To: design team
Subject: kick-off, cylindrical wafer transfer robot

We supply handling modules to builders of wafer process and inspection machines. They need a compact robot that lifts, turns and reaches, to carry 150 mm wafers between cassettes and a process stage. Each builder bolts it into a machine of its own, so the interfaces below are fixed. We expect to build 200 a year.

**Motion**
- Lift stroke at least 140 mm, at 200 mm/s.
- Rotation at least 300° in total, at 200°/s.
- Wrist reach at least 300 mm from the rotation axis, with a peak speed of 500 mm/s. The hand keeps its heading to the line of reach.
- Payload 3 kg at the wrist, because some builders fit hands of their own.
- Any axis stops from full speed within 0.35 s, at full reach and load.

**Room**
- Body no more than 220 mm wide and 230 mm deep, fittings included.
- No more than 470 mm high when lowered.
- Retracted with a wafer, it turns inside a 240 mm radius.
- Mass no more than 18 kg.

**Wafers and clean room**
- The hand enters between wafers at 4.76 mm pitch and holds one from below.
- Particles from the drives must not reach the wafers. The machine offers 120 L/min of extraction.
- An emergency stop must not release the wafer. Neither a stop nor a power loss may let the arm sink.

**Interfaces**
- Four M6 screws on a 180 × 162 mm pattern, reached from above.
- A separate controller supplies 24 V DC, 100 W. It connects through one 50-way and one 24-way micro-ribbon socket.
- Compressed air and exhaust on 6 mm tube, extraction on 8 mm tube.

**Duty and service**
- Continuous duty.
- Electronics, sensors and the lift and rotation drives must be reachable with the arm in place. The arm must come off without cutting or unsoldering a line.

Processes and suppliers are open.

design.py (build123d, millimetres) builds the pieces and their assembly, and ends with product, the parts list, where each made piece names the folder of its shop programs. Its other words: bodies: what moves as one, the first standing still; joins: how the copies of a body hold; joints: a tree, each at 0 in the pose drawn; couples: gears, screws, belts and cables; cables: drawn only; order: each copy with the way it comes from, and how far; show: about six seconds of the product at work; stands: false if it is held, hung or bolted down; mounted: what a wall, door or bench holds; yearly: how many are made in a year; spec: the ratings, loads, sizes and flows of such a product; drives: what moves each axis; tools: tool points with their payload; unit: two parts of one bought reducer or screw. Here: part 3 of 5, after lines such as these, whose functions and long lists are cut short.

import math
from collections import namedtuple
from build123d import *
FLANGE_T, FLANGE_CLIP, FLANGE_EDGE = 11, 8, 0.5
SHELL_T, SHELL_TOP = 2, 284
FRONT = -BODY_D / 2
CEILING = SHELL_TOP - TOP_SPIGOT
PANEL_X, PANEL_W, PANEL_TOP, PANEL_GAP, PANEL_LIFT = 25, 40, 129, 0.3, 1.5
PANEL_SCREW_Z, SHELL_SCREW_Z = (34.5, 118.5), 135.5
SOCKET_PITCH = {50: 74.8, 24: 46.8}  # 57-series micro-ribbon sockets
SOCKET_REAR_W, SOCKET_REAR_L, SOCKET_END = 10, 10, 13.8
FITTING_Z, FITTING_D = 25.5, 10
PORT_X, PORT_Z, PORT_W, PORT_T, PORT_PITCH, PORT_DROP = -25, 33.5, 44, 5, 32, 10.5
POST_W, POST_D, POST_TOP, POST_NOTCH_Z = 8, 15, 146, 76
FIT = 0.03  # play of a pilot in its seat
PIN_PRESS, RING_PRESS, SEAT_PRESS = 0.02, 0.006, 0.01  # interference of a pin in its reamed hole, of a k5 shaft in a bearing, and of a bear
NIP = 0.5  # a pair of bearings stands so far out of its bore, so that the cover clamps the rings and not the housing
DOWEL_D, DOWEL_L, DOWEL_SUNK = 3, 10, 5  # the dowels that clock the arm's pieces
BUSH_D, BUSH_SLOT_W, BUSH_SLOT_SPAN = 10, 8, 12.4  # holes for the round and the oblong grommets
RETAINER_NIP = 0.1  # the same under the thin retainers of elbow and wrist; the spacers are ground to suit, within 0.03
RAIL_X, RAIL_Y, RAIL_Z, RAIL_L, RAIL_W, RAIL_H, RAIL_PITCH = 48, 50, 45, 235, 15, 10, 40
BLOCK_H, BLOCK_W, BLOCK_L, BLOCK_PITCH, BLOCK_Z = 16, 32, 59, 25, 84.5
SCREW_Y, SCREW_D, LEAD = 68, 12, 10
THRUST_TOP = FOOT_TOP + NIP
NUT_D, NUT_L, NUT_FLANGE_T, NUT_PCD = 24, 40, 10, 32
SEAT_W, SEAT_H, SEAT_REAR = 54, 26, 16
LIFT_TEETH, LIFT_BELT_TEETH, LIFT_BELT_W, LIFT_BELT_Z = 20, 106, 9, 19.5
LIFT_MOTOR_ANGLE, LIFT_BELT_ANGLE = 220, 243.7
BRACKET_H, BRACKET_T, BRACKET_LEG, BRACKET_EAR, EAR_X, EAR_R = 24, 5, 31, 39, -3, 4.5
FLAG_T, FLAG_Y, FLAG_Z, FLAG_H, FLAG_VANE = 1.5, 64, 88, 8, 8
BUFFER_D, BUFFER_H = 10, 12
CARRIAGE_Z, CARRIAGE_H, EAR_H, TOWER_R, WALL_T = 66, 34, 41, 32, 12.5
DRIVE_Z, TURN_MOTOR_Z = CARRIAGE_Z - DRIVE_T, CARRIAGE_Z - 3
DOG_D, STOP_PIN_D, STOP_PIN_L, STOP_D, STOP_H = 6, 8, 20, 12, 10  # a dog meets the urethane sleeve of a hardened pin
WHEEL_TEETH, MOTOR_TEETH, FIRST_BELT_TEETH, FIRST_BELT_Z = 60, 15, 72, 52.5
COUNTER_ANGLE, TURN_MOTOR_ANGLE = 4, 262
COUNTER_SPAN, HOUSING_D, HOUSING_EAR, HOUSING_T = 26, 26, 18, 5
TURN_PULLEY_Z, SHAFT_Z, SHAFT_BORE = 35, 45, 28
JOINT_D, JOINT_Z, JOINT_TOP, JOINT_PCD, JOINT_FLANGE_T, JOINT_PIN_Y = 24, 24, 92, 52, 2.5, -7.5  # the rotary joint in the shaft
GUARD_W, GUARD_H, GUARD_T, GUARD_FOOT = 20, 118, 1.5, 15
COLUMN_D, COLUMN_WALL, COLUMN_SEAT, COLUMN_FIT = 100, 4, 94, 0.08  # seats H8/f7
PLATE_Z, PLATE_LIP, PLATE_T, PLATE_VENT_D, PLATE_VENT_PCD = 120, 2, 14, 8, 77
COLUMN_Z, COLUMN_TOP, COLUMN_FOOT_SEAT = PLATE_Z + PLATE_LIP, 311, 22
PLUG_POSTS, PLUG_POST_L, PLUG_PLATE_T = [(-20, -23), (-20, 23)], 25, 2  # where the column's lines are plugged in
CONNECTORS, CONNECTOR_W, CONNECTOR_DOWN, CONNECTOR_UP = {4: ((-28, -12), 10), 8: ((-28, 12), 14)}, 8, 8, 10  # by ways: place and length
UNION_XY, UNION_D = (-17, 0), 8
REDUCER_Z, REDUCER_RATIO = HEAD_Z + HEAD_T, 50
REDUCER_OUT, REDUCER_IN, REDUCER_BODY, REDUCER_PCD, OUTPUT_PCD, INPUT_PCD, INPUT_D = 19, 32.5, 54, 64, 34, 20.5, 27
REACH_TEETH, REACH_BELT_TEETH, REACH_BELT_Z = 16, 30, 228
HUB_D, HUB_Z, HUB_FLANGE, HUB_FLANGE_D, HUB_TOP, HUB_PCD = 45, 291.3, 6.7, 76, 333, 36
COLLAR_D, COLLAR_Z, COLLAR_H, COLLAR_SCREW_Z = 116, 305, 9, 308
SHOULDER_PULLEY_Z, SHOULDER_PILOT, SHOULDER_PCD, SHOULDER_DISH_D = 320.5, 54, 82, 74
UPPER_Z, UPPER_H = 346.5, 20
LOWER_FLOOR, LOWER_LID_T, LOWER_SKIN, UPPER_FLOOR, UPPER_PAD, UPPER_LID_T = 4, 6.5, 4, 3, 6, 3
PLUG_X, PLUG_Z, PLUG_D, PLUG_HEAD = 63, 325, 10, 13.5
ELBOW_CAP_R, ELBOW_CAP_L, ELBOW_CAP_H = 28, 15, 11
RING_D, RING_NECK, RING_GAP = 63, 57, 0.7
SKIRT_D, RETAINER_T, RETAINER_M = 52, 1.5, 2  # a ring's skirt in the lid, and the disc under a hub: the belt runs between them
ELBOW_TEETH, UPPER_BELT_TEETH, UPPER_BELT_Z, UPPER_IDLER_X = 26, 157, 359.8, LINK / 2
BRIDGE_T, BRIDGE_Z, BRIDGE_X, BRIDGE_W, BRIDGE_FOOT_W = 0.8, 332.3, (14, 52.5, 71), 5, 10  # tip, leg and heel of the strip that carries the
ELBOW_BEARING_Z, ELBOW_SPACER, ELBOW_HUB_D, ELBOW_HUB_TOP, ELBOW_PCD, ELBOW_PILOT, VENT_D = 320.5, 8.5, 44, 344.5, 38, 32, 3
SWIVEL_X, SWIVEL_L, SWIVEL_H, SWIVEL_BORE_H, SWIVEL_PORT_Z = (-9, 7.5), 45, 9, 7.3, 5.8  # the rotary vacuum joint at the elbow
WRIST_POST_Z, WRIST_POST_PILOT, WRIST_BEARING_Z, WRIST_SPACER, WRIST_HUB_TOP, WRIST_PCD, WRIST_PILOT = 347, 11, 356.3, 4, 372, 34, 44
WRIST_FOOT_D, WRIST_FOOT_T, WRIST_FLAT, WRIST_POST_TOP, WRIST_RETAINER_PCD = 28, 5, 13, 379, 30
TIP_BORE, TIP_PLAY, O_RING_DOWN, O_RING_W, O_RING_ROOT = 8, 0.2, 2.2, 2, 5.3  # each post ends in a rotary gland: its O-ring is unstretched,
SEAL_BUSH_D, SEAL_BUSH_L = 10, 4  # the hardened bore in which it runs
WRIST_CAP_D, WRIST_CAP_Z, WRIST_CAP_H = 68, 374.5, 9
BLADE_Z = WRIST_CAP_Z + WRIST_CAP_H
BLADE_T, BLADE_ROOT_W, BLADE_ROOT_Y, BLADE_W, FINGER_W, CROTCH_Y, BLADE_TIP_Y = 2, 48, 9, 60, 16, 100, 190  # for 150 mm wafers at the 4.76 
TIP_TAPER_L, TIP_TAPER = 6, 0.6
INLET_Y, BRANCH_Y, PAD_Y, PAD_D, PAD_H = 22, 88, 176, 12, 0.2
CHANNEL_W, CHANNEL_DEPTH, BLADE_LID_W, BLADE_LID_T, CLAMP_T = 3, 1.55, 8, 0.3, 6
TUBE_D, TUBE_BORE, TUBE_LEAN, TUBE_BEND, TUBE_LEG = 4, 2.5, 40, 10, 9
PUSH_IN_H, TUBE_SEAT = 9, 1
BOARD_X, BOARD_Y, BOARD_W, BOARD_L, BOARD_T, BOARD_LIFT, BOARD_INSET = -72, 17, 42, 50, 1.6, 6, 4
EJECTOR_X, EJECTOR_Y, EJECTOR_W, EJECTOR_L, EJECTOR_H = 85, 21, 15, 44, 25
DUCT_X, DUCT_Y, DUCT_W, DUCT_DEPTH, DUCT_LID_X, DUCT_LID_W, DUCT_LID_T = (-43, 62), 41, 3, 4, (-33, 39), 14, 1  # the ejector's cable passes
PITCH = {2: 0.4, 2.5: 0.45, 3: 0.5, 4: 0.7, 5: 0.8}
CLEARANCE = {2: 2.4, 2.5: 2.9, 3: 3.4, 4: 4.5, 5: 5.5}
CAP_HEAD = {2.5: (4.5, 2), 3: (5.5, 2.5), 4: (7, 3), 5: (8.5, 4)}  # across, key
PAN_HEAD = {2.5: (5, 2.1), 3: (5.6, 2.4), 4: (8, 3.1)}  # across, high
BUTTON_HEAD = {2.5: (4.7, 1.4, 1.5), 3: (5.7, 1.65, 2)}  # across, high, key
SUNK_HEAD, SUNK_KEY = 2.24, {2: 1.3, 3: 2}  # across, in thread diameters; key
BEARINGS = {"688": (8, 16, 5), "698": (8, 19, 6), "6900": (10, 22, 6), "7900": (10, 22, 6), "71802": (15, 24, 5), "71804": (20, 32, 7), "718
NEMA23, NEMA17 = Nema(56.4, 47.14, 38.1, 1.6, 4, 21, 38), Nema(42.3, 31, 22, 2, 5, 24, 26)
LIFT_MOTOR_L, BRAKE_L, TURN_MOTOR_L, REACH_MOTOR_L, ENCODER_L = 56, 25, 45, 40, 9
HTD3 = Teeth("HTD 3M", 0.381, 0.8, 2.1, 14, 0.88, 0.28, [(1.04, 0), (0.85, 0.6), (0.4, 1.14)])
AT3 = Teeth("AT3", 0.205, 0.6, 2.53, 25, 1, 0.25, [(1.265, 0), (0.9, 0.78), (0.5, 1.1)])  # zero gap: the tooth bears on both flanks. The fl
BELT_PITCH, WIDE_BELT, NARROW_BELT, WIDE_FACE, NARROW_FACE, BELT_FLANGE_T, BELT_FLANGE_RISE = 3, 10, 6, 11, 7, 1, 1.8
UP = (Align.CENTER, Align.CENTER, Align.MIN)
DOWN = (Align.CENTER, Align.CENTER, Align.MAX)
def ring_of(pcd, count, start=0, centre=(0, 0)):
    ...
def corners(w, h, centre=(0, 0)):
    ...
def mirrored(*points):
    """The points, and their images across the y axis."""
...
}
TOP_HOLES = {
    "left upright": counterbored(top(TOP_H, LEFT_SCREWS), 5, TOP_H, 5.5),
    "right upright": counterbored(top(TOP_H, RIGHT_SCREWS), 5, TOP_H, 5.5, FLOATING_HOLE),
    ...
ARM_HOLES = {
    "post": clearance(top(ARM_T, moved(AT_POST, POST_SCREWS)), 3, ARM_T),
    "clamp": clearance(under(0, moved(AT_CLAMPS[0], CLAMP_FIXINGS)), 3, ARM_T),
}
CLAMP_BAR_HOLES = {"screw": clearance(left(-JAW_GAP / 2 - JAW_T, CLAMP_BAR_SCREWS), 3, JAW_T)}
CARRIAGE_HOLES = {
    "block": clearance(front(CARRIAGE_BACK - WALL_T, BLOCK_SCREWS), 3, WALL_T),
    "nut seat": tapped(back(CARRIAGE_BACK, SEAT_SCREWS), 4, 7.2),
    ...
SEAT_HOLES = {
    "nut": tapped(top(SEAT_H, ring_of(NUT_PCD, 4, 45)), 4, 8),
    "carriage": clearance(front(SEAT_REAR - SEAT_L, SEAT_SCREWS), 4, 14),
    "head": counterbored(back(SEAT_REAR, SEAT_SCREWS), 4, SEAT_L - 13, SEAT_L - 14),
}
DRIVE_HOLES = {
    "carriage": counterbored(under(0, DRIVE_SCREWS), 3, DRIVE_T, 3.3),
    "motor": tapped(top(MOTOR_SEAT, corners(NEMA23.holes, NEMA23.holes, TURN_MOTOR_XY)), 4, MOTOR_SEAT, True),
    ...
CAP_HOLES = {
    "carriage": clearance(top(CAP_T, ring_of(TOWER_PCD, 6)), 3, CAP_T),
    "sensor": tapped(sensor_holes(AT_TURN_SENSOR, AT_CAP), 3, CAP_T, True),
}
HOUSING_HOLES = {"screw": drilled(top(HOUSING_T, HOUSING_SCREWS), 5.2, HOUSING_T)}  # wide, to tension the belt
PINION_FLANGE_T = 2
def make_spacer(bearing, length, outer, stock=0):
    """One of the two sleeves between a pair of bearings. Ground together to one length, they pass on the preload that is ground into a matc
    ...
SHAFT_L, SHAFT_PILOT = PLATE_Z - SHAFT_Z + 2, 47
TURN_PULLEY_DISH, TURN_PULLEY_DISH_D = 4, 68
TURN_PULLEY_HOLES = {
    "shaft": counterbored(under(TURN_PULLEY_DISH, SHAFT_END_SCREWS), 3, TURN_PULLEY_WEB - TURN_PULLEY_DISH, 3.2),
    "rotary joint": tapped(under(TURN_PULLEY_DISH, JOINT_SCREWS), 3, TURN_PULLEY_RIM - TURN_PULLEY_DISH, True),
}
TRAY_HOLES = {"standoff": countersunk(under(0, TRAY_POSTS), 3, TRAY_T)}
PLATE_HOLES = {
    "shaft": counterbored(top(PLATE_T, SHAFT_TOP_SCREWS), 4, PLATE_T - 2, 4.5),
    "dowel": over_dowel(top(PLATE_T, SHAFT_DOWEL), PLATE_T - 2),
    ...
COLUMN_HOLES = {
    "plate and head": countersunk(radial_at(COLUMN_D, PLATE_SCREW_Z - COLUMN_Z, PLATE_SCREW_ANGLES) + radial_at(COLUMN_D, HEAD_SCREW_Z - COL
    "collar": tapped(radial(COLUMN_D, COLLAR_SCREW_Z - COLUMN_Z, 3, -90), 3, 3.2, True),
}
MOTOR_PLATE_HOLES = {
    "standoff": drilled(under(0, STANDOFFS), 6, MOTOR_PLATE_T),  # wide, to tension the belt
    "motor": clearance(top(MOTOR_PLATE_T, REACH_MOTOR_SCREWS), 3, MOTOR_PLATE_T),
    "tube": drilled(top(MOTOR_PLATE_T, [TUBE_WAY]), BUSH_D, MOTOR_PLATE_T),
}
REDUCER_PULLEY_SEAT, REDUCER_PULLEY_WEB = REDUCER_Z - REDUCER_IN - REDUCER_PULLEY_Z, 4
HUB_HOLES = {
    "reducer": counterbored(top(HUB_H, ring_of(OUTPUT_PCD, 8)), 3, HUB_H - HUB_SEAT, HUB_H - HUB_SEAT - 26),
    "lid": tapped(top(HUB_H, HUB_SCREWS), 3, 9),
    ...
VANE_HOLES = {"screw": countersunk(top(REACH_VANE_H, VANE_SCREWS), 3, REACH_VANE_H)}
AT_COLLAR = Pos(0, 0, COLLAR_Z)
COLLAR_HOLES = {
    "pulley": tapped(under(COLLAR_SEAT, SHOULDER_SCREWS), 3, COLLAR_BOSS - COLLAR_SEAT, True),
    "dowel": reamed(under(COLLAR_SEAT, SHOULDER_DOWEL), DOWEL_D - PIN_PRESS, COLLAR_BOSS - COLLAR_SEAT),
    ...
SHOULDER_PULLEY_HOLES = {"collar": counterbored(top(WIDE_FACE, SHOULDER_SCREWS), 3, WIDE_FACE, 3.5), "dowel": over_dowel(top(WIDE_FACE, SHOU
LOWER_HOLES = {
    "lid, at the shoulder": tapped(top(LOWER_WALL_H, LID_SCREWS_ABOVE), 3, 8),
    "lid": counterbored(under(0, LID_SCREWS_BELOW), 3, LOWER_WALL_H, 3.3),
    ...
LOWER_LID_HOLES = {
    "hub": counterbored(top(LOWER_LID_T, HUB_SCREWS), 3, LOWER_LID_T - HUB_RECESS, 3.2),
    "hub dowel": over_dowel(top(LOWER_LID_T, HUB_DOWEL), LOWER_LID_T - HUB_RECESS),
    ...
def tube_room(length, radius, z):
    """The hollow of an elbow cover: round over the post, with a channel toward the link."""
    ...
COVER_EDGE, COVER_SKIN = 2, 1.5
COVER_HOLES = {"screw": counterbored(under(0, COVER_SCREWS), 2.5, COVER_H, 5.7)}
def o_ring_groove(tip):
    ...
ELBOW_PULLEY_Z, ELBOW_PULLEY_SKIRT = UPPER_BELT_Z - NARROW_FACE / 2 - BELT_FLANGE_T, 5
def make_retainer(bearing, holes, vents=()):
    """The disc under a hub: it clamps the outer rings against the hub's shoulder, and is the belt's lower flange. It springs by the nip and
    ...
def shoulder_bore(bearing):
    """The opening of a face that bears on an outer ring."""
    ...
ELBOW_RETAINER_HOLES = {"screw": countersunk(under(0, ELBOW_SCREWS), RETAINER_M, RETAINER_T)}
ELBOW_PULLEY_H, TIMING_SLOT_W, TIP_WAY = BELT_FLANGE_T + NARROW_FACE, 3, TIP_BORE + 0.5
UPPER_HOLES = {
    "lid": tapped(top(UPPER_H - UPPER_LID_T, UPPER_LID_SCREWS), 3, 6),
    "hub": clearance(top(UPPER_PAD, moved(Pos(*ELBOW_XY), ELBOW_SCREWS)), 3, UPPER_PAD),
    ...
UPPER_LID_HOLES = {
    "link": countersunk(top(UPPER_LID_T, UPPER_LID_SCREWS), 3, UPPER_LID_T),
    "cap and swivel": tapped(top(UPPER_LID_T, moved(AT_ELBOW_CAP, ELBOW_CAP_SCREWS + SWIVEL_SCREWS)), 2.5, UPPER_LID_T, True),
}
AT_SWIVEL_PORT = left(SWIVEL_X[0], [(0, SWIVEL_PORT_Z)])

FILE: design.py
SWIVEL_HOLES = {
    "screw": counterbored(top(SWIVEL_H, SWIVEL_SCREWS), 2.5, SWIVEL_H, 4),
    "vacuum way": drilled(AT_SWIVEL_PORT, 2, -SWIVEL_X[0] - 2, False),
    "nipple": tapped(AT_SWIVEL_PORT, 3, 3.5),
}


def swivel_outline(margin=0):
    with BuildSketch() as outline:
        with Locations((sum(SWIVEL_X) / 2, 0)):
            RectangleRounded(SWIVEL_X[1] - SWIVEL_X[0] + 2 * margin, SWIVEL_L + 2 * margin, 4.5 + margin)
    return outline.sketch


def make_elbow_swivel(holes=SWIVEL_HOLES):  # it turns on the O-ring of the elbow post, so that no tube is twisted
    with BuildPart() as swivel:
        extrude(swivel_outline(), SWIVEL_H)
        bore_seat(*under(0, [(0, 0)]), SEAL_BUSH_D, SEAL_BUSH_L)
        Cylinder(TIP_WAY / 2, SWIVEL_BORE_H, align=UP, mode=Mode.SUBTRACT)
        drill(holes)
    return swivel.part


ELBOW_CAP_EDGE = 4
ELBOW_CAP_HOLES = {"screw": counterbored(top(ELBOW_CAP_H, ELBOW_CAP_SCREWS), 2.5, ELBOW_CAP_H, 6)}


def make_elbow_cap(holes=ELBOW_CAP_HOLES):
    with BuildPart() as cap:
        with BuildSketch():
            with Locations((-ELBOW_CAP_L / 2, 0)):
                SlotCenterToCenter(ELBOW_CAP_L, 2 * ELBOW_CAP_R)
        extrude(amount=ELBOW_CAP_H)
        fillet(rim(cap, ELBOW_CAP_H), ELBOW_CAP_EDGE)
        extrude(tube_room(ELBOW_CAP_L + 12, 12, 0) + swivel_outline(1), ELBOW_CAP_H - COVER_SKIN, mode=Mode.SUBTRACT)
        drill(holes)
    return cap.part


WRIST_SEAT = UPPER_Z + UPPER_FLOOR - WRIST_POST_Z
WRIST_NUT_M, WRIST_NUT_H = 14, 3  # M14 x 1
WRIST_THREAD = (WRIST_STACK_TOP - NIP - WRIST_POST_Z, WRIST_STACK_TOP + WRIST_NUT_H - WRIST_POST_Z)
WRIST_POST_H = WRIST_POST_TOP - WRIST_POST_Z
WRIST_PORT_Z = WRIST_SEAT + WRIST_FOOT_T / 2
WRIST_POST_HOLES = {
    "link": tapped(under(WRIST_SEAT, WRIST_POST_SCREWS), 3, WRIST_FOOT_T, True),
    "vacuum bore": drilled(top(WRIST_POST_H, [(0, 0)]), 3.6, WRIST_POST_H - WRIST_PORT_Z + 0.5, False),
    "vacuum way": drilled(radial(2 * WRIST_FLAT, WRIST_PORT_Z, 1), 2, WRIST_FLAT, False),
    "nipple": tapped(radial(2 * WRIST_FLAT, WRIST_PORT_Z, 1), 3, 4),
}


def make_wrist_post(holes=WRIST_POST_HOLES, flat=True):
    bore, tip = BEARINGS["71802"][0], TIP_BORE - TIP_PLAY
    with BuildPart() as post:
        revolve(lathe_section([(WRIST_POST_PILOT - FIT, WRIST_SEAT), (WRIST_FOOT_D, WRIST_SEAT + WRIST_FOOT_T), (bore + 2.5, WRIST_BEARING_Z - WRIST_POST_Z),
                               (bore, WRIST_THREAD[0] - 1.1), (WRIST_NUT_M, WRIST_THREAD[1]), (tip, WRIST_POST_H)], edge=0.3), Axis.Z)
        o_ring_groove(WRIST_POST_H)
        if flat:
            with Locations((WRIST_FLAT, 0, 0)):
                Box(WRIST_FOOT_D, WRIST_FOOT_D, WRIST_POST_H, align=(Align.MIN, Align.CENTER, Align.MIN), mode=Mode.SUBTRACT)
        drill(holes)
    return post.part


WRIST_RETAINER_HOLES = {"screw": countersunk(under(0, WRIST_RETAINER_SCREWS), RETAINER_M, RETAINER_T)}


def make_wrist_retainer(holes=WRIST_RETAINER_HOLES):
    return make_retainer("71802", holes)


WRIST_HUB_Z = WRIST_BEARING_Z + RETAINER_NIP
WRIST_HUB_H, WRIST_HUB_FACE = WRIST_HUB_TOP - WRIST_HUB_Z, NARROW_FACE - RETAINER_NIP
WRIST_HUB_HOLES = {
    "cap": tapped(top(WRIST_HUB_H, WRIST_SCREWS), 3, 8.5),
    "dowel": dowel_seat(top(WRIST_HUB_H, WRIST_DOWEL)),
    "retainer": tapped(under(0, WRIST_RETAINER_SCREWS), RETAINER_M, 5.5),
}


def make_wrist_hub(holes=WRIST_HUB_HOLES, toothed=True):
    with BuildPart() as hub:
        revolve(lathe_section([(rim_d(2 * ELBOW_TEETH), WRIST_HUB_FACE), (HUB_D - FIT, WRIST_HUB_H)],
                              [(BEARINGS["71802"][1] - SEAT_PRESS, WRIST_STACK_TOP - WRIST_HUB_Z), (shoulder_bore("71802"), WRIST_HUB_H)], 0.3), Axis.Z)
        if toothed:
            extrude(grooves(2 * ELBOW_TEETH, 0), WRIST_HUB_FACE, mode=Mode.SUBTRACT)
        drill(holes)
    return hub.part


def make_wrist_outer_spacer(stock=0):
    return make_spacer("71802", WRIST_SPACER, True, stock)


def make_wrist_inner_spacer(stock=0):
    return make_spacer("71802", WRIST_SPACER, False, stock)


WRIST_RING_H, WRIST_RING_SEAT = WRIST_CAP_Z - UPPER_LID_Z, WRIST_HUB_TOP - UPPER_LID_Z
WRIST_RING_HOLES = {"screw and dowel": clearance(top(WRIST_RING_H - 1, WRIST_SCREWS + WRIST_DOWEL), 3, WRIST_RING_H - 1 - WRIST_RING_SEAT)}


def make_wrist_ring(holes=WRIST_RING_HOLES):
    with BuildPart() as ring:
        revolve(lathe_section([(SKIRT_D, UPPER_LID_T + RING_GAP), (RING_D, WRIST_RING_H - 1), (RING_NECK, WRIST_RING_H - 0.2)],
                              [(HUB_D, WRIST_RING_SEAT), (shoulder_bore("71802"), WRIST_RING_H - 1), (WRIST_PILOT, WRIST_RING_H - 0.2)], 0.3), Axis.Z)
        drill(holes)
    return ring.part


BLADE_DOWEL_SUNK, WRIST_BUSH_Z = 6.1, 0.3
WRIST_CAP_HOLES = {
    "hub": counterbored(top(WRIST_CAP_H, WRIST_SCREWS), 3, WRIST_CAP_H + 1, 3.3),
    "hub dowel": over_dowel(top(WRIST_CAP_H, WRIST_DOWEL), WRIST_CAP_H + 1),
    "blade": tapped(top(WRIST_CAP_H, BLADE_SCREWS), 3, 6),
    "blade dowel": reamed(top(WRIST_CAP_H, BLADE_DOWELS), DOWEL_D - PIN_PRESS, BLADE_DOWEL_SUNK, False),
    "fitting": tapped(top(WRIST_CAP_H, [(0, 0)]), 5, 4, True),
}


def make_wrist_cap(holes=WRIST_CAP_HOLES):
    with BuildPart() as cap:
        revolve(lathe_section([(WRIST_PILOT - FIT, 0), (WRIST_CAP_D, WRIST_CAP_H)], [(22, WRIST_BUSH_Z), (SEAL_BUSH_D, WRIST_BUSH_Z + SEAL_BUSH_L), (TIP_WAY, WRIST_CAP_H - 4), (5 - PITCH[5], WRIST_CAP_H)], 0.5, -1), Axis.Z)
        drill(holes)
    return cap.part


# ================================================================ Vacuum blade
def channel(width):
    """From the inlet to the middle pad, and on along both fingers."""
    finger = (BLADE_W - FINGER_W) / 2
    with BuildSketch() as way:
        with Locations((0, (INLET_Y + BRANCH_Y) / 2)):
            SlotCenterToCenter(BRANCH_Y - INLET_Y, width, 90)
        with Locations((0, BRANCH_Y)):
            SlotCenterToCenter(2 * finger, width)
        with Locations(*mirrored((finger, (BRANCH_Y + PAD_Y) / 2))):
            SlotCenterToCenter(PAD_Y - BRANCH_Y, width, 90)
    return way.sketch

REBATE_W, REBATE_DEPTH = BLADE_LID_W + 0.3, BLADE_LID_T + 0.05  # masked when the blade is coated: the lid is bonded with epoxy to bare, etched metal
BLADE_HOLES = {
    "screw": clearance(top(BLADE_T, BLADE_SCREWS), 3, BLADE_T),
    "dowel": over_dowel(top(BLADE_T, BLADE_DOWELS), BLADE_T),
    "vacuum": drilled(under(CHANNEL_DEPTH, [(0, INLET_Y)] + PADS), 2, BLADE_T + PAD_H - CHANNEL_DEPTH),
}


def make_blade(holes=BLADE_HOLES, tapered=True):
    side = [(BLADE_ROOT_W / 2, BLADE_ROOT_Y), (BLADE_ROOT_W / 2, 48), (BLADE_W / 2, 72), (BLADE_W / 2, BLADE_TIP_Y), (BLADE_W / 2 - FINGER_W, BLADE_TIP_Y), (BLADE_W / 2 - FINGER_W, CROTCH_Y)]
    with BuildPart() as blade:
        extrude(rounded_polygon(side + [(-x, y) for x, y in side[::-1]], 6), BLADE_T)
        with Locations(*top(BLADE_T, PADS)):  # three raised suction pads
            Cylinder(PAD_D / 2, PAD_H, align=UP)
        with Locations(*top(BLADE_T + PAD_H, PADS)):
            Cylinder(PAD_D / 2 - 1.5, PAD_H, align=DOWN, mode=Mode.SUBTRACT)
        if tapered:  # the tips find their way between two wafers
            with BuildSketch(Plane.YZ):
                for face, way in ((0, 1), (BLADE_T, -1)):
                    Polygon(*[(BLADE_TIP_Y - TIP_TAPER_L, face), (BLADE_TIP_Y, face), (BLADE_TIP_Y, face + way * TIP_TAPER)][::way], align=None)
            extrude(amount=BLADE_W, both=True, mode=Mode.SUBTRACT)
        extrude(channel(REBATE_W), REBATE_DEPTH, mode=Mode.SUBTRACT)
        extrude(channel(CHANNEL_W), CHANNEL_DEPTH, mode=Mode.SUBTRACT)
        drill(holes)
    return blade.part


def make_blade_lid():
    with BuildPart() as lid:
        extrude(channel(BLADE_LID_W), BLADE_LID_T)
    return lid.part


PORT_RING_D, PORT_RING_DEPTH = 8, 0.8
CLAMP_HOLES = {
    "screw": counterbored(top(CLAMP_T, BLADE_SCREWS), 3, CLAMP_T, 3.2),
    "fitting": tapped(top(CLAMP_T, [(0, INLET_Y)]), 5, CLAMP_T, True),
}


def make_blade_clamp(holes=CLAMP_HOLES):
    with BuildPart() as clamp:
        with BuildSketch():
            with Locations((0, INLET_Y - 1)):
                RectangleRounded(BLADE_ROOT_W - 1, 22, 4)
        extrude(amount=CLAMP_T)
        with Locations((0, INLET_Y)):
            Cylinder(PORT_RING_D / 2, PORT_RING_DEPTH, align=UP, mode=Mode.SUBTRACT)
        drill(holes)
    return clamp.part


# ================================================================ Bought pieces
def sleeve(outside, inside=(), edge=0.3, start=0):
    with BuildPart() as part:
        revolve(lathe_section(outside, inside, edge, start), Axis.Z)
    return part.part


def hex_prism(across, height, z=0, turn=0, mode=Mode.ADD):
    with BuildSketch(Plane.XY.offset(z)) as section:
        RegularPolygon(across / 2, 6, major_radius=False, rotation=turn)
    extrude(section.sketch, height, mode=mode)


def make_screw(standard, m, length):
    with BuildPart() as screw:
        if standard == "ISO4762":
            revolve(lathe_section([(m, 0), (CAP_HEAD[m][0], m)], edge=0.1 * m, start=-length), Axis.Z)
            hex_prism(CAP_HEAD[m][1], -0.55 * m, m, mode=Mode.SUBTRACT)
        elif standard == "ISO10642":
            head = SUNK_HEAD * m / 2
            revolve(Face(Wire.make_polygon([(0, 0, 0), (0, 0, -length), (m / 2, 0, -length), (m / 2, 0, m / 2 - head), (head, 0, 0)])), Axis.Z)
            hex_prism(SUNK_KEY[m], -0.4 * m, mode=Mode.SUBTRACT)
        elif standard == "ISO7045":
            across, high = PAN_HEAD[m]
            Cylinder(across / 2, high, align=UP)
            fillet(rim(screw, high), 0.6 * high)
            Cylinder(m / 2, length, align=DOWN)
            with Locations(Pos(0, 0, high), Pos(0, 0, high) * Rot(0, 0, 90)):
                Box(m, m / 4, high, mode=Mode.SUBTRACT)
        elif standard == "ISO7380":
            across, high, key = BUTTON_HEAD[m]
            Cylinder(across / 2, high, align=UP)
            fillet(rim(screw, high), 0.85 * high)
            Cylinder(m / 2, length, align=DOWN)
            hex_prism(key, -0.7 * high, high, mode=Mode.SUBTRACT)
        else:
            Cylinder(m / 2, length, align=DOWN)
            hex_prism(m / 2, -length / 2, mode=Mode.SUBTRACT)
    return screw.part


def make_dowel(d, length):
    return sleeve([(d, length)])


def make_ring(bearing, outer):
    bore, outside, width = BEARINGS[bearing]
    parting = bore + 0.32 * (outside - bore)
    return sleeve([(outside, width)], [(parting + 0.5, width)]) if outer else sleeve([(parting, width)], [(bore, width)])


def make_lock_nut(thread, across, nose, height):
    with BuildPart() as nut:
        revolve(lathe_section([(nose, 0.5), (across, height)], [(thread, height)], 0.1), Axis.Z)
        with Locations((0, 0, height)), PolarLocations(across / 2, 4):
            Box(2.4, 2.5, height / 2, align=DOWN, mode=Mode.SUBTRACT)
    return nut.part


def make_o_ring(bore, cord):
    with BuildPart() as ring:
        Torus((bore + cord) / 2, cord / 2)
    return ring.part


def make_rail():
    with BuildPart() as rail:
        Box(RAIL_W, RAIL_H, RAIL_L, align=(Align.CENTER, Align.MAX, Align.MIN))
        with Locations(*mirrored((RAIL_W / 2, -7))):  # ball tracks
            Box(2.4, 2.4, RAIL_L, align=UP, mode=Mode.SUBTRACT)
        drill({"screw": counterbored(front(-RAIL_H, [(0, z) for z in RAIL_HOLES]), 3, RAIL_H, 4.5)})
    return rail.part


BLOCK_THREADS = {"carriage": tapped(front(-BLOCK_H, corners(BLOCK_PITCH, BLOCK_PITCH)), 3, 4)}


def make_rail_block():
    with BuildPart() as block:
        with BuildSketch():
            with Locations((0, -BLOCK_H)):
                Rectangle(BLOCK_W, BLOCK_H - 4, align=(Align.CENTER, Align.MIN))
            Rectangle(RAIL_W + 0.1, 2 * RAIL_H + 0.4, mode=Mode.SUBTRACT)
            with Locations(*mirrored((RAIL_W / 2, -7))):
                Rectangle(2.3, 2.3)
        extrude(amount=BLOCK_L / 2, both=True)
        drill(BLOCK_THREADS)
    return block.part


SCREW_END, SCREW_THREAD, SCREW_NUT = 14 - THRUST_TOP, (4, CEILING - 6 - THRUST_TOP), (-18, -11)
NUT_Z, FLAT_DEPTH = CARRIAGE_Z + SEAT_H + NUT_FLANGE_T - NUT_L, 0.5


def two_flats(shaft, z, length, start=0):
    """For a pulley's two set screws, a quarter turn apart."""
    with Locations((0, 0, z)), PolarLocations(shaft / 2 - FLAT_DEPTH, 2, start, 180):
        Box(1, shaft, length, align=(Align.MIN, Align.CENTER, Align.MIN), mode=Mode.SUBTRACT)


def make_ball_screw():
    with BuildPart() as screw:
        revolve(lathe_section([(8, SCREW_NUT[0]), (10, 0), (13.5, SCREW_THREAD[0]), (SCREW_D, SCREW_THREAD[1]), (10, CEILING - 0.5 - THRUST_TOP), (8, CEILING + 5.3 - THRUST_TOP)], edge=0.2, start=SCREW_END), Axis.Z)
        two_flats(8, SCREW_END, 19, -90)
    return screw.part


def make_ball_nut():
    with BuildPart() as nut:
        revolve(lathe_section([(NUT_D, NUT_L - NUT_FLANGE_T), (NUT_PCD + 8, NUT_L)], [(SCREW_D, NUT_L)]), Axis.Z)
        Box(NUT_PCD + 8, 30, NUT_L, align=UP, mode=Mode.INTERSECT)
        drill({"screw": clearance(top(NUT_L, ring_of(NUT_PCD, 4, 45)), 4, NUT_FLANGE_T)})
    return nut.part


MOTOR_FLANGE_T, MOTOR_PLUG = 5, (14, 7, 10)
NEMA17_THREADS = {"flange": tapped(top(0, corners(NEMA17.holes, NEMA17.holes)), 3, 4.5)}


def make_stator(nema, length, shaft):
    with BuildPart() as case:
        with BuildSketch() as plan:
            Rectangle(nema.side, nema.side)
            chamfer(plan.vertices(), nema.corner)
        extrude(amount=-length)
        Cylinder(nema.pilot / 2, nema.pilot_h, align=UP)
        with Locations((0, -nema.side / 2, -length)):
            Box(*MOTOR_PLUG, align=(Align.CENTER, Align.MAX, Align.MIN))
        with Locations((0, 0, -length / 2)):
            Cylinder(nema.rotor / 2 + 0.2, length - 16, mode=Mode.SUBTRACT)
        Hole(shaft / 2 + 0.03)
        if nema is NEMA17:
            drill(NEMA17_THREADS)
        else:
            with Locations(*top(-MOTOR_FLANGE_T, corners(nema.holes, nema.holes))):
                Hole(5.1 / 2)
            with Locations(*top(-MOTOR_FLANGE_T, corners(nema.side, nema.side))):
                Box(19, 19, length, align=DOWN, mode=Mode.SUBTRACT)
    return case.part


def make_rotor(nema, length, shaft, brake=0):
    """Shaft with its flats, magnet stack, and the discs of brake and encoder."""
    end = -length - brake
    steps = [(shaft, end - 5), (26, end - 4), *([(shaft, -length - 6), (32, -length - 2)] if brake else []), (shaft, 10 - length), (nema.rotor, -10), (shaft, nema.shaft_l)]
    with BuildPart() as rotor:
        revolve(lathe_section(steps, edge=0.2, start=end - 6), Axis.Z)
        two_flats(shaft, 2, nema.shaft_l)
    return rotor.part


def make_brake():
    return sleeve([(46, 0)], [(8.4, -6.2), (33, -1.8), (8.4, 0)], start=-BRAKE_L)


ENCODER_R = 18


def make_encoder():
    with BuildPart() as encoder:
        Cylinder(ENCODER_R, ENCODER_L, align=DOWN)
        with Locations((0, -ENCODER_R, -2)):
            Box(12, 10, 7, align=DOWN)
        Cylinder(15, ENCODER_L - 2, align=DOWN, mode=Mode.SUBTRACT)
    return encoder.part


# Flanged pulleys: teeth, tooth form, face, bore, hub length (negative: below)
Pulley = namedtuple("Pulley", "teeth form face bore hub")
PULLEYS = {
    "Lift pulley": Pulley(LIFT_TEETH, HTD3, 10.3, 8, 7.5),
    "Rotation motor pulley": Pulley(MOTOR_TEETH, AT3, NARROW_FACE, 6.35, -7),
    "Reach motor pulley": Pulley(REACH_TEETH, HTD3, NARROW_FACE, 5, -7),
}
SET_SCREW_L = 4


def set_screw_z(pulley):
    return math.copysign(pulley.face / 2 + 1 + abs(pulley.hub) / 2, pulley.hub)


def set_screw_places(pulley, d):
    return radial(d, set_screw_z(pulley), 4, -90)[:2]


def set_screw_thread(pulley):
    return {"set screw": tapped(set_screw_places(pulley, pulley.bore + 8), 3, 5, True)}


def make_pulley(pulley):
    with BuildPart() as part:
        Cylinder(rim_d(pulley.teeth, pulley.form) / 2, pulley.face)
        extrude(grooves(pulley.teeth, -pulley.face / 2, form=pulley.form), pulley.face, mode=Mode.SUBTRACT)
        with Locations((0, 0, (pulley.face + 1) / 2), (0, 0, -(pulley.face + 1) / 2)):
            Cylinder(flange_d(pulley.teeth, pulley.form) / 2, 1)
        with Locations((0, 0, set_screw_z(pulley))):
            Cylinder(pulley.bore / 2 + 4, abs(pulley.hub))
        Hole(pulley.bore / 2)
        drill(set_screw_thread(pulley))
    return part.part


JOINT_SEAT, JOINT_SPINDLE = TURN_PULLEY_Z + TURN_PULLEY_DISH, 14
JOINT_HEAD_H = JOINT_SEAT - JOINT_FLANGE_T - 0.5 - JOINT_Z


def make_joint_rotor():  # slip ring and air passage: it turns with the column, so that no cable or tube is twisted
    with BuildPart() as rotor:
        revolve(lathe_section([(JOINT_PCD + 7, 0), (JOINT_D, JOINT_TOP - JOINT_SEAT)], [(JOINT_SPINDLE + 0.06, 40), (0, JOINT_TOP - JOINT_SEAT)], start=-JOINT_FLANGE_T), Axis.Z)
        drill({"screw": clearance(top(0, JOINT_SCREWS), 3, JOINT_FLANGE_T)})
    return rotor.part


def make_joint_stator():
    with BuildPart() as stator:
        revolve(lathe_section([(JOINT_D, JOINT_HEAD_H), (JOINT_SPINDLE, JOINT_SEAT + 39.9 - JOINT_Z)], edge=0.2), Axis.Z)
        with Locations((0, JOINT_PIN_Y)):
            Cylinder(BUSH_D / 2 - 0.9, JOINT_Z - TRAY_Z, align=DOWN)
    return stator.part


REDUCER_FLANGE_D, REDUCER_FLANGE_T = 74, 7
OUTPUT_THREADS = {"hub": tapped(top(REDUCER_OUT, ring_of(OUTPUT_PCD, 8)), 3, 4.5)}
INPUT_THREADS = {"pulley": tapped(under(-REDUCER_IN, ring_of(INPUT_PCD, 6)), 3, 4.5, True)}


def make_reducer_housing():
    with BuildPart() as housing:
        revolve(lathe_section([(REDUCER_BODY, 0), (REDUCER_FLANGE_D, REDUCER_FLANGE_T), (REDUCER_BODY, REDUCER_OUT - 1)],
                              [(INPUT_D + 0.2, -21), (38, 6), (HUB_D + 2.1, 14), (HUB_D + 0.1, REDUCER_OUT - 1)], start=-26), Axis.Z)
        drill({"screw": drilled(top(REDUCER_FLANGE_T, ring_of(REDUCER_PCD, 8, 22.5)), 3.5, REDUCER_FLANGE_T)})
    return housing.part


def make_reducer_output():
    with BuildPart() as output:
        revolve(lathe_section([(37.4, 6.1), (HUB_D + 2, 13.9), (HUB_D, REDUCER_OUT)], [(36, 6), (18.1, REDUCER_OUT)], 0.2, -19), Axis.Z)
        drill(OUTPUT_THREADS)
    return output.part


def make_reducer_input():
    with BuildPart() as shaft:
        revolve(lathe_section([(INPUT_D, -18), (35.8, -11), (18, REDUCER_OUT + 1)], [(14, REDUCER_OUT + 1)], 0.2, -REDUCER_IN), Axis.Z)
        drill(INPUT_THREADS)
    return shaft.part


SENSOR_W, SENSOR_FOOT = 13.4, 2.5


def make_sensor():
    with BuildPart() as sensor:
        Box(SENSOR_W, 6, 12, align=UP)
        with Locations((0, 3.5)):
            Box(SENSOR_W, 13, SENSOR_FOOT, align=UP)
        with Locations((0, 0, 5.5)):
            Box(6, 6, 12, align=UP, mode=Mode.SUBTRACT)
        with Locations(*SENSOR_HOLES):
            Hole(3.2 / 2)
    return sensor.part


STOP_STUD = 5.5


def make_stop_bolt():
    with BuildPart() as stop:
        revolve(lathe_section([(4, 0), (BUFFER_D, BUFFER_H)], start=-STOP_STUD), Axis.Z)
        hex_prism(3, -4, BUFFER_H, mode=Mode.SUBTRACT)
    return stop.part


def make_stop_sleeve():  # stretched on its pin
    return sleeve([(STOP_D, STOP_H)], [(STOP_PIN_D - 0.3, STOP_H)])


TERMINAL_T, TERMINAL_BARREL, TERMINAL_L, LOCK_WASHER_T = 1.6, 4.2, 14, 0.5


def make_terminal():
    with BuildPart() as terminal:
        with BuildSketch():
            Circle(4)
            Rectangle(TERMINAL_L / 2, TERMINAL_BARREL - 1, align=(Align.MIN, Align.CENTER))
            Circle(4.3 / 2, mode=Mode.SUBTRACT)
        extrude(amount=TERMINAL_T)
        with Locations(Pos(TERMINAL_L, 0, TERMINAL_BARREL / 2) * Rot(0, 90, 0)):
            Cylinder(TERMINAL_BARREL / 2, TERMINAL_L / 2 + 1, align=DOWN)
            Cylinder(1.3, TERMINAL_L / 2, align=DOWN, mode=Mode.SUBTRACT)
    return terminal.part


def make_washer(bore, outside, thickness):
    with BuildPart() as washer:
        Cylinder(outside / 2, thickness, align=UP)
        Hole(bore / 2)
    return washer.part


def make_standoff(m, across, length, stud, socket):
    with BuildPart() as standoff:
        hex_prism(across, length)
        Cylinder(m / 2, stud, align=DOWN)
        with Locations((0, 0, length)):
            Cylinder(m / 2, socket, align=DOWN, mode=Mode.SUBTRACT)
    return standoff.part


SOCKET_FLANGE, SOCKET_SHELL, CONTACT_PITCH, HOOD = (15, 1), (11.4, 7), 2.16, (10, 14, 7)
BAILS = {  # one side of a wire latch, outside and inside: the long socket's end in a diamond
    24: ([(6, -2.8), (6, 0), (2.4, 3.6)], [(5.2, -4), (5.2, -0.3), (2.1, 2.8)]),
    50: ([(6, -2.8), (6, 0), (2.2, 3.8), (6.4, 7), (0, 10.6)], [(5.2, -4), (5.2, -0.3), (1, 3.9), (4.9, 6.9), (0, 9.7)]),
}


def d_shape(length, width, z=0):
    return Pos(0, 0, z) * rounded_polygon([(-width / 2, -length / 2), (width / 2, 1.5 - length / 2), (width / 2, length / 2 - 1.5), (-width / 2, length / 2)], 0.27 * width)


def make_socket_shell(ways):
    pitch = SOCKET_PITCH[ways]
    with BuildPart() as shell:
        extrude(rounded_polygon(corners(SOCKET_FLANGE[0], pitch + 7.8), 0.8), SOCKET_FLANGE[1])
        extrude(d_shape(pitch - SOCKET_END, SOCKET_SHELL[0]), SOCKET_SHELL[1])
        extrude(d_shape(pitch - SOCKET_END - 1.2, SOCKET_SHELL[0] - 1.2), SOCKET_SHELL[1], mode=Mode.SUBTRACT)
        with Locations(Pos(0, pitch / 2), Rot(0, 0, 180) * Pos(0, pitch / 2)):
            Hole(CLEARANCE[2.5] / 2)
            with Locations(*[(x, y, SOCKET_FLANGE[1]) for x, y in mirrored((5, -2.8))]):  # lugs of the wire latches
                Box(2.6, 3, 2.4, align=UP)
        for turn in (0, 180):  # the latches, folded back
            outer, inner = (rounded_polygon(side + [(-x, y) for x, y in side[::-1] if x], r) for side, r in zip(BAILS[ways], (0.8, 0.3)))
            extrude(Rot(0, 0, turn) * Pos(0, pitch / 2, 2.2) * (outer - inner), 0.8)
    return shell.part


def make_socket_insert(ways):
    length = SOCKET_PITCH[ways] - SOCKET_END
    with BuildPart() as insert:
        extrude(d_shape(length - 1.2, SOCKET_SHELL[0] - 1.2), SOCKET_SHELL[1] - 0.3)
        Box(SOCKET_REAR_W, length, SHELL_T + SOCKET_REAR_L, align=DOWN)
        with Locations((0, (length - HOOD[1]) / 2, -SHELL_T - SOCKET_REAR_L)):  # the loom leaves sideways
            Box(*HOOD, align=DOWN)
        with Locations((0, 0, 1)):
            Box(5.4, CONTACT_PITCH * ways / 2 + 1, SOCKET_SHELL[1], align=UP, mode=Mode.SUBTRACT)
    return insert.part


def make_socket_contacts(ways):
    with BuildPart() as contacts:
        Box(5.4, CONTACT_PITCH * ways / 2 + 1, 0.8, align=UP)
        Box(4, CONTACT_PITCH * ways / 2, 0.8, align=UP, mode=Mode.SUBTRACT)
        with GridLocations(4.7, CONTACT_PITCH, 2, ways // 2):
            Box(0.7, 0.9, SOCKET_SHELL[1] - 1.5, align=UP)
    return contacts.part


BULKHEAD_L = 16


def make_bulkhead_fitting():
    with BuildPart() as fitting:
        hex_prism(12, 3)
        revolve(lathe_section([(FITTING_D, 0), (10.5, 6)], [(TUBE_D, -5), (3, -4), (6, 6)], start=-BULKHEAD_L), Axis.Z)
        Hole(1.5)
        with Locations((0, 0, 6)):
            CounterBoreHole(3, 4, COLLAR_SKIRT, 6)
    return fitting.part


def make_tube_union():
    with BuildPart() as union:
        hex_prism(10, 3)
        revolve(lathe_section([(UNION_D, CONNECTOR_UP)], start=-CONNECTOR_UP), Axis.Z)
        Hole(TUBE_BORE / 2)
        with Locations(Pos(0, 0, 4), Pos(0, 0, -4) * Rot(180, 0, 0)):
            Cylinder(TUBE_D / 2, CONNECTOR_UP, align=UP, mode=Mode.SUBTRACT)
    return union.part


def make_connector_socket(ways):
    """It snaps into its plate by a barb on each side."""
    length, barb = CONNECTORS[ways][1], CONNECTOR_W / 2 + 0.55
    with BuildPart() as socket:
        Box(CONNECTOR_W + 2, length + 2, 1, align=UP)
        Box(CONNECTOR_W, length, CONNECTOR_DOWN, align=DOWN)
        with BuildSketch(Plane.XZ):
            Polygon((-CONNECTOR_W / 2, -5), (CONNECTOR_W / 2, -5), (barb, -PLUG_PLATE_T), (-barb, -PLUG_PLATE_T), align=None)
        extrude(amount=2, both=True)
        with Locations((0, 0, 1)):
            Box(CONNECTOR_W - 2, length - 2, CONNECTOR_DOWN - 1, align=DOWN, mode=Mode.SUBTRACT)
    return socket.part


def make_connector_plug(ways):
    length = CONNECTORS[ways][1]
    with BuildPart() as plug, Locations((0, 0, 1)):
        Box(CONNECTOR_W, length, CONNECTOR_UP - 1, align=UP)
        Box(CONNECTOR_W - 2, length - 2, CONNECTOR_DOWN - 2, align=DOWN)
    return plug.part


def make_nut(thread, across, height):
    with BuildPart() as nut:
        hex_prism(across, height, turn=30)
        Hole(thread / 2)
    return nut.part


def make_push_in_fitting(thread, stud, across, tube, height, way, collar=False):
    with BuildPart() as fitting:
        hex_prism(across, height / 2)
        revolve(lathe_section([(thread, 0), (across - 0.2, height)], start=-stud), Axis.Z)
        Hole(way / 2)
        with Locations((0, 0, TUBE_SEAT)):
            Cylinder(tube / 2, height, align=UP, mode=Mode.SUBTRACT)
        if collar:
            with Locations((0, 0, height)):
                Hole(tube / 2 + 1, COLLAR_SKIRT)
    return fitting.part


COLLAR_SKIRT = 3


def make_release_collar(outside, tube, height):
    return sleeve([(tube + 2, 0), (outside, height)], [(tube, height)], 0.3, -COLLAR_SKIRT)


def make_nipple():
    with BuildPart() as nipple:
        hex_prism(4.5, 2, turn=30)
        revolve(lathe_section([(3, 0), (2.6, 7)], start=-3, edge=0.2), Axis.Z)
        Hole(0.7)
    return nipple.part


ELBOW_BARB_Z, ELBOW_BARB_L = 6.5, 9


def make_elbow_fitting():
    with BuildPart() as fitting:
        hex_prism(7, 2.5, turn=30)
        revolve(lathe_section([(5, 0), (6, ELBOW_BARB_Z + 2.5)], start=-3.5), Axis.Z)
        with Locations(*left(0, [(0, ELBOW_BARB_Z)])):
            Cylinder(1.3, ELBOW_BARB_L, align=UP)
            Cylinder(0.9, ELBOW_BARB_L, align=UP, mode=Mode.SUBTRACT)
        with Locations((0, 0, ELBOW_BARB_Z + 1.2)):
            Cylinder(1.2, 2 * ELBOW_BARB_Z, align=DOWN, mode=Mode.SUBTRACT)
    return fitting.part


def make_clinch_nut():
    return sleeve([(CLINCH_SHANK, 0), (CLINCH_D, CLINCH_H)], [(3, CLINCH_H)], 0.05, -0.9)


def make_plug():
    return sleeve([(PLUG_D + 0.4, 0), (PLUG_HEAD, 0.5)], edge=0.2, start=-UPPER_LID_T)


def make_bush(d, length, span=0):
    """A rubber bush with a rim, round or oblong; it is squeezed in its hole."""
    with BuildPart() as bush:
        for across, start, end, mode in ((d + 0.3, 0, -length, Mode.ADD), (d + 1.4, 0, 0.8, Mode.ADD), (d - 2, -length, length + 1, Mode.SUBTRACT)):
            with BuildSketch(Plane.XY.offset(start)):
                if span:
                    SlotCenterToCenter(span, across)
                else:
                    Circle(across / 2)
            extrude(amount=end, mode=mode)
    return bush.part


EJECTOR_PORTS = (4, 12, 20)  # vacuum, exhaust, air


def make_ejector():
    with BuildPart() as ejector:
        Box(EJECTOR_W, EJECTOR_L, EJECTOR_H, align=UP)
        drill({"screw": clearance(top(EJECTOR_H, EJECTOR_SCREWS), 3, EJECTOR_H), "tube": drilled(front(-EJECTOR_L / 2, [(0, z) for z in EJECTOR_PORTS]), TUBE_D, 10, False)})
    return ejector.part


def make_blade_tube():
    """The loop above the wrist, from the cap's fitting to the blade's; it leans toward the elbow."""
    lean = Vector(math.sin(math.radians(TUBE_LEAN)), 0, math.cos(math.radians(TUBE_LEAN)))
    mouths = [Vector(0, 0, PUSH_IN_H), Vector(0, INLET_Y, BLADE_T + CLAMP_T + PUSH_IN_H)]
    knees = [mouth + Vector(1 - lean.Z, 0, lean.X) * TUBE_BEND for mouth in mouths]
    crowns = [knee + lean * (TUBE_LEG + (knees[1] - knee).dot(lean)) for knee in knees]
    with BuildPart() as tube:
        with BuildLine() as path:
            for mouth, knee, crown in zip(mouths, knees, crowns):
                Line(mouth - (0, 0, PUSH_IN_H - TUBE_SEAT), mouth)
                TangentArc(mouth, knee, tangent=(0, 0, 1))
                Line(knee, crown)
            TangentArc(*crowns, tangent=lean)
        with BuildSketch(Plane.XY.offset(TUBE_SEAT)):
            Circle(TUBE_D / 2)
            Circle(TUBE_BORE / 2, mode=Mode.SUBTRACT)
        sweep(path=path.wire())
    return tube.part


# ================================================================ Fastenings
def seats(piece, holes):
    """Where the screws' heads bear in a set of holes."""
    return [piece * place * Pos(0, 0, -holes.sunk) for place in holes.places]


def sensor_screws(*sensors):
    return [sensor * place for sensor in sensors for place in top(SENSOR_FOOT, SENSOR_HOLES)]


def motor_screws(motor):
    return [motor * place for place in under(-MOTOR_FLANGE_T, corners(NEMA23.holes, NEMA23.holes))]


def set_screws(place, pulley):
    return [place * p for p in set_screw_places(pulley, pulley.bore + 2 * (SET_SCREW_L - FLAT_DEPTH))]


def at_z(z, xy=(0, 0), turn=0):
    return Pos(*xy, z) * Rot(0, 0, turn)


LIFT_SCREW_ANGLE = LIFT_BELT_ANGLE + 4 * 360 / LIFT_TEETH  # both set screws face the mouth of the foot's tunnel
AT_PULLEYS = {
    "Lift pulley": [at_z(LIFT_BELT_Z, SCREW_XY, LIFT_SCREW_ANGLE), at_z(LIFT_BELT_Z, LIFT_MOTOR_XY, LIFT_BELT_ANGLE)],
    "Rotation motor pulley": [at_z(FIRST_BELT_Z, TURN_MOTOR_XY, TURN_MOTOR_ANGLE)],
    "Reach motor pulley": [at_z(REACH_BELT_Z, (REACH_CENTRES, 0), 90)],
}
AT_BUFFERS = [*seats(AT_FOOT, FOOT_HOLES["stop"]), *seats(at_z(CEILING), TOP_HOLES["stop"])]
AT_STOPS = top(CARRIAGE_Z + EAR_H + STOP_H, [TURN_STOP_XY]) + under(COLUMN_TOP - STOP_H - 1, REACH_STOPS)  # at the tips of their pins
AT_COLUMN_DOWELS = top(SHAFT_Z + SHAFT_L - DOWEL_SUNK, SHAFT_DOWEL) + radial(COLUMN_SEAT + 0.4, COLLAR_SCREW_Z, 1, COLLAR_DOWEL_ANGLE)
AT_UNION = AT_PLUG_PLATE * Pos(*UNION_XY, PLUG_PLATE_T)
AT_DOWELS = [p for z, points in ((SHOULDER_PULLEY_Z, SHOULDER_DOWEL), (HUB_TOP, HUB_DOWEL), (LOWER_LID_Z, LID_DOWELS), (ELBOW_HUB_TOP, moved(Pos(*ELBOW_XY), ELBOW_DOWEL)), (WRIST_HUB_TOP, WRIST_DOWEL))
             for p in top(z - DOWEL_SUNK, points)]
AT_PLUGS = [*seats(AT_LOWER, LOWER_HOLES["belt access"]), *top(LOWER_TOP, LOWER_IDLERS), *top(UPPER_TOP, UPPER_IDLERS)]
AT_RETAINERS = at_z(ELBOW_BEARING_Z - RETAINER_T, ELBOW_XY), at_z(WRIST_BEARING_Z - RETAINER_T)
AT_NIPPLES = [*seats(at_z(WRIST_POST_Z), WRIST_POST_HOLES["nipple"]), *seats(AT_ELBOW_CAP, SWIVEL_HOLES["nipple"])]
AT_PORT_FITTING = AT_PORT * Pos(0, -PORT_DROP, PORT_T)
AT_PUSH_INS = [at_z(BLADE_Z), AT_CLAMP * Pos(0, INLET_Y, CLAMP_T)]
PORT_FITTING_H = 19

Fastening = namedtuple("Fastening", "standard m length body places")
CAP, SUNK, PAN, BUTTON, GRUB = "ISO4762", "ISO10642", "ISO7045", "ISO7380", "ISO4026"
SCREWS = {
    "Rail screw": Fastening(CAP, 3, 12, "base", [rail * p for rail in AT_RAILS for p in front(4.5 - RAIL_H, [(0, z) for z in RAIL_HOLES])]),
    "Upright screw": Fastening(CAP, 5, 16, "base", seats(Pos(), FLANGE_HOLES["left upright"]) + seats(Pos(), FLANGE_HOLES["right upright"])),
    "Foot screw": Fastening(CAP, 4, 16, "base", seats(Pos(), FLANGE_HOLES["foot"])),
    "Foot cap screw": Fastening(CAP, 3, 16, "base", seats(AT_FOOT, FOOT_HOLES["cap"])),
    "Duct screw": Fastening(BUTTON, 3, 6, "base", top(FLANGE_T + DUCT_LID_T, DUCT_SCREWS)),
    "Bracket screw": Fastening(CAP, 4, 30, "base", [AT_BRACKET * p for p in top(BRACKET_H, BRACKET_SCREWS)]),
    "Lift motor screw": Fastening(CAP, 4, 10, "base", motor_screws(AT_LIFT_MOTOR)),
    "Lift sensor screw": Fastening(CAP, 3, 8, "base", sensor_screws(*AT_LIFT_SENSORS)),
    "Post screw": Fastening(CAP, 3, 12, "base", seats(Pos(), FLANGE_HOLES["post"])),
    "Cable arm screw": Fastening(CAP, 3, 8, "base", seats(at_z(POST_TOP), ARM_HOLES["post"])),
    "Fixed clamp screw": Fastening(CAP, 3, 8, "base", seats(at_z(POST_TOP), ARM_HOLES["clamp"])),
    "Clamp bar screw": Fastening(CAP, 3, 10, None, [p for clamp in AT_CLAMPS for p in seats(clamp, CLAMP_BAR_HOLES["screw"])]),

    "Board screw": Fastening(PAN, 3, 6, "base", [AT_BOARD * p for p in top(BOARD_T, BOARD_SCREWS)]),
    "Ejector screw": Fastening(CAP, 3, 30, "base", [AT_EJECTOR * p for p in top(EJECTOR_H, EJECTOR_SCREWS)]),
    "Socket screw": Fastening(PAN, 2.5, 5, "base", [AT_PANEL * p for p in top(SHELL_T + SOCKET_FLANGE[1], SOCKET_SCREWS)]),
    "Socket plate screw": Fastening(PAN, 4, 8, "base", front(FRONT, [(PANEL_X, z) for z in PANEL_SCREW_Z])),
    "Shell screw": Fastening(PAN, 4, 8, "base", front(FRONT, [(PANEL_X, SHELL_SCREW_Z)])),
    "Lug screw": Fastening(CAP, 3, 16, "base", [p for lug in AT_LUGS for p in seats(lug, LUG_HOLES["fixing"])]),
    "Side screw": Fastening(BUTTON, 3, 8, "base", [p * Pos(0, 0, SHELL_T) for lug in AT_LUGS for p in seats(lug, LUG_HOLES["shell"])]),
    "Port plate screw": Fastening(CAP, 3, 10, "base", seats(AT_PORT, PORT_HOLES["screw"])),
    "Top plate screw": Fastening(CAP, 5, 16, "base", seats(at_z(CEILING), TOP_HOLES["left upright"]) + seats(at_z(CEILING), TOP_HOLES["right upright"])),
    "Guard screw": Fastening(BUTTON, 3, 6, "base", [AT_GUARD * p for p in under(-GUARD_T, GUARD_SCREWS)]),
    "Earth screw": Fastening(CAP, 4, 8, None, [p * Pos(0, 0, LOCK_WASHER_T + TERMINAL_T) for p in AT_EARTHS]),
    "Block screw": Fastening(CAP, 3, 16, "carriage", seats(AT_CARRIAGE, CARRIAGE_HOLES["block"])),
    "Nut seat screw": Fastening(CAP, 4, 20, "carriage", seats(AT_SEAT, SEAT_HOLES["head"])),
    "Ball nut screw": Fastening(CAP, 4, 16, "carriage", top(NUT_Z + NUT_L, ring_of(NUT_PCD, 4, 45, SCREW_XY))),
    "Drive plate screw": Fastening(CAP, 3, 10, "carriage", seats(AT_DRIVE, DRIVE_HOLES["carriage"])),
    "Bearing cap screw": Fastening(CAP, 3, 12, "carriage", seats(AT_CAP, CAP_HOLES["carriage"])),
    "Housing screw": Fastening(CAP, 4, 12, "carriage", seats(AT_HOUSING, HOUSING_HOLES["screw"])),
    "Rotation motor screw": Fastening(CAP, 4, 10, "carriage", motor_screws(AT_TURN_MOTOR)),
    "Rotation sensor screw": Fastening(BUTTON, 3, 8, "carriage", sensor_screws(AT_TURN_SENSOR)),
    "Flag screw": Fastening(CAP, 3, 6, "carriage", [AT_FLAG * p for p in left(-FLAG_T, FLAG_SCREWS)]),
    "Moving clamp screw": Fastening(CAP, 3, 12, "carriage", under(DRIVE_Z, moved(AT_CLAMPS[1], CLAMP_FIXINGS))),
    "Tray screw": Fastening(SUNK, 3, 10, "carriage", seats(at_z(TRAY_Z), TRAY_HOLES["standoff"])),
    "Countershaft screw, thread lock": Fastening(CAP, 5, 10, "countershaft", top(CARRIAGE_Z + COUNTER_SPAN + 1, [COUNTER_XY]) + under(PINION_Z - PINION_FLANGE_T, [COUNTER_XY])),
    "Rotation pulley screw, thread lock": Fastening(CAP, 3, 10, "column", seats(at_z(TURN_PULLEY_Z), TURN_PULLEY_HOLES["shaft"])),
    "Rotary joint screw": Fastening(CAP, 3, 8, "column", under(JOINT_SEAT - JOINT_FLANGE_T, JOINT_SCREWS)),
    "Rotating plate screw": Fastening(CAP, 4, 16, "column", seats(at_z(PLATE_Z), PLATE_HOLES["shaft"])),
    "Plug plate screw": Fastening(CAP, 3, 8, "column", [AT_PLUG_PLATE * p for p in top(PLUG_PLATE_T, PLUG_POSTS)]),
    "Column screw": Fastening(SUNK, 3, 10, "column", seats(at_z(COLUMN_Z), COLUMN_HOLES["plate and head"])),
    "Reducer screw": Fastening(CAP, 3, 16, "column", top(REDUCER_Z + REDUCER_FLANGE_T, ring_of(REDUCER_PCD, 8, 22.5))),
    "Motor plate screw": Fastening(CAP, 5, 12, "column", seats(AT_MOTOR_PLATE, MOTOR_PLATE_HOLES["standoff"])),
    "Reach motor screw": Fastening(CAP, 3, 8, "column", seats(AT_MOTOR_PLATE, MOTOR_PLATE_HOLES["motor"])),
    "Reach sensor screw": Fastening(CAP, 3, 8, "column", sensor_screws(AT_REACH_SENSOR)),
    "Collar screw": Fastening(PAN, 3, 12, "column", seats(AT_COLLAR, COLLAR_HOLES["tube"])),
    "Shoulder pulley screw": Fastening(CAP, 3, 16, "column", seats(at_z(SHOULDER_PULLEY_Z), SHOULDER_PULLEY_HOLES["collar"])),
    "Reducer pulley screw, thread lock": Fastening(CAP, 3, 8, "reducer input", under(REDUCER_Z - REDUCER_IN - REDUCER_PULLEY_WEB, ring_of(INPUT_PCD, 6))),
    "Shoulder hub screw": Fastening(CAP, 3, 30, "lower link", seats(at_z(HUB_Z), HUB_HOLES["reducer"])),
    "Vane screw": Fastening(SUNK, 3, 12, "lower link", seats(at_z(HUB_Z + HUB_FLANGE), VANE_HOLES["screw"])),
    "Lower link screw": Fastening(CAP, 3, 10, "lower link", seats(AT_LOWER_LID, LOWER_LID_HOLES["hub"]) + seats(AT_LOWER_LID, LOWER_LID_HOLES["link, at the shoulder"])),
    "Lower lid screw": Fastening(CAP, 3, 20, "lower link", seats(AT_LOWER, LOWER_HOLES["lid"])),
    "Lower idler screw": Fastening(SUNK, 3, 10, "lower link", seats(AT_LOWER, LOWER_HOLES["idler"])),
    "Bridge screw, thread lock": Fastening(BUTTON, 3, 4, "lower link", top(LOWER_FLOOR_Z + BRIDGE_T, BRIDGE_SCREWS)),
    "Elbow post screw": Fastening(BUTTON, 3, 10, "lower link", seats(AT_LOWER, LOWER_HOLES["post"])),
    "Elbow cover screw": Fastening(CAP, 2.5, 12, "lower link", seats(AT_COVER, COVER_HOLES["screw"])),
    "Elbow pulley screw": Fastening(BUTTON, 2.5, 16, "lower link", top(ELBOW_PULLEY_Z + ELBOW_PULLEY_H + BELT_FLANGE_T, moved(Pos(*ELBOW_XY), ELBOW_PULLEY_SCREWS))),
    "Elbow retainer screw": Fastening(SUNK, RETAINER_M, 6, "upper link", seats(AT_RETAINERS[0], ELBOW_RETAINER_HOLES["screw"])),
    "Upper link screw": Fastening(CAP, 3, 16, "upper link", seats(AT_UPPER, UPPER_HOLES["hub"])),
    "Upper idler screw": Fastening(SUNK, 3, 10, "upper link", seats(AT_UPPER, UPPER_HOLES["idler"])),
    "Wrist post screw": Fastening(SUNK, 3, 6, "upper link", seats(AT_UPPER, UPPER_HOLES["post"])),
    "Upper lid screw": Fastening(SUNK, 3, 8, "upper link", seats(AT_UPPER_LID, UPPER_LID_HOLES["link"])),
    "Swivel screw": Fastening(CAP, 2.5, 8, "upper link", seats(AT_ELBOW_CAP, SWIVEL_HOLES["screw"])),
    "Elbow cap screw": Fastening(CAP, 2.5, 8, "upper link", seats(AT_ELBOW_CAP, ELBOW_CAP_HOLES["screw"])),
    "Wrist retainer screw": Fastening(SUNK, RETAINER_M, 6, "hand", seats(AT_RETAINERS[1], WRIST_RETAINER_HOLES["screw"])),
    "Wrist cap screw": Fastening(CAP, 3, 16, "hand", seats(AT_WRIST_CAP, WRIST_CAP_HOLES["hub"])),
    "Blade screw": Fastening(CAP, 3, 10, "hand", seats(AT_CLAMP, CLAMP_HOLES["screw"])),
    "Set screw, thread lock": Fastening(GRUB, 3, SET_SCREW_L, None, [p for name, places in AT_PULLEYS.items() for place in places for p in set_screws(place, PULLEYS[name])]),
}


def fasten(name):
    screw = make_screw(*SCREWS[name][:3])
    return [place * screw for place in SCREWS[name].places]


def each(places, piece):
    return [place * piece for place in places]
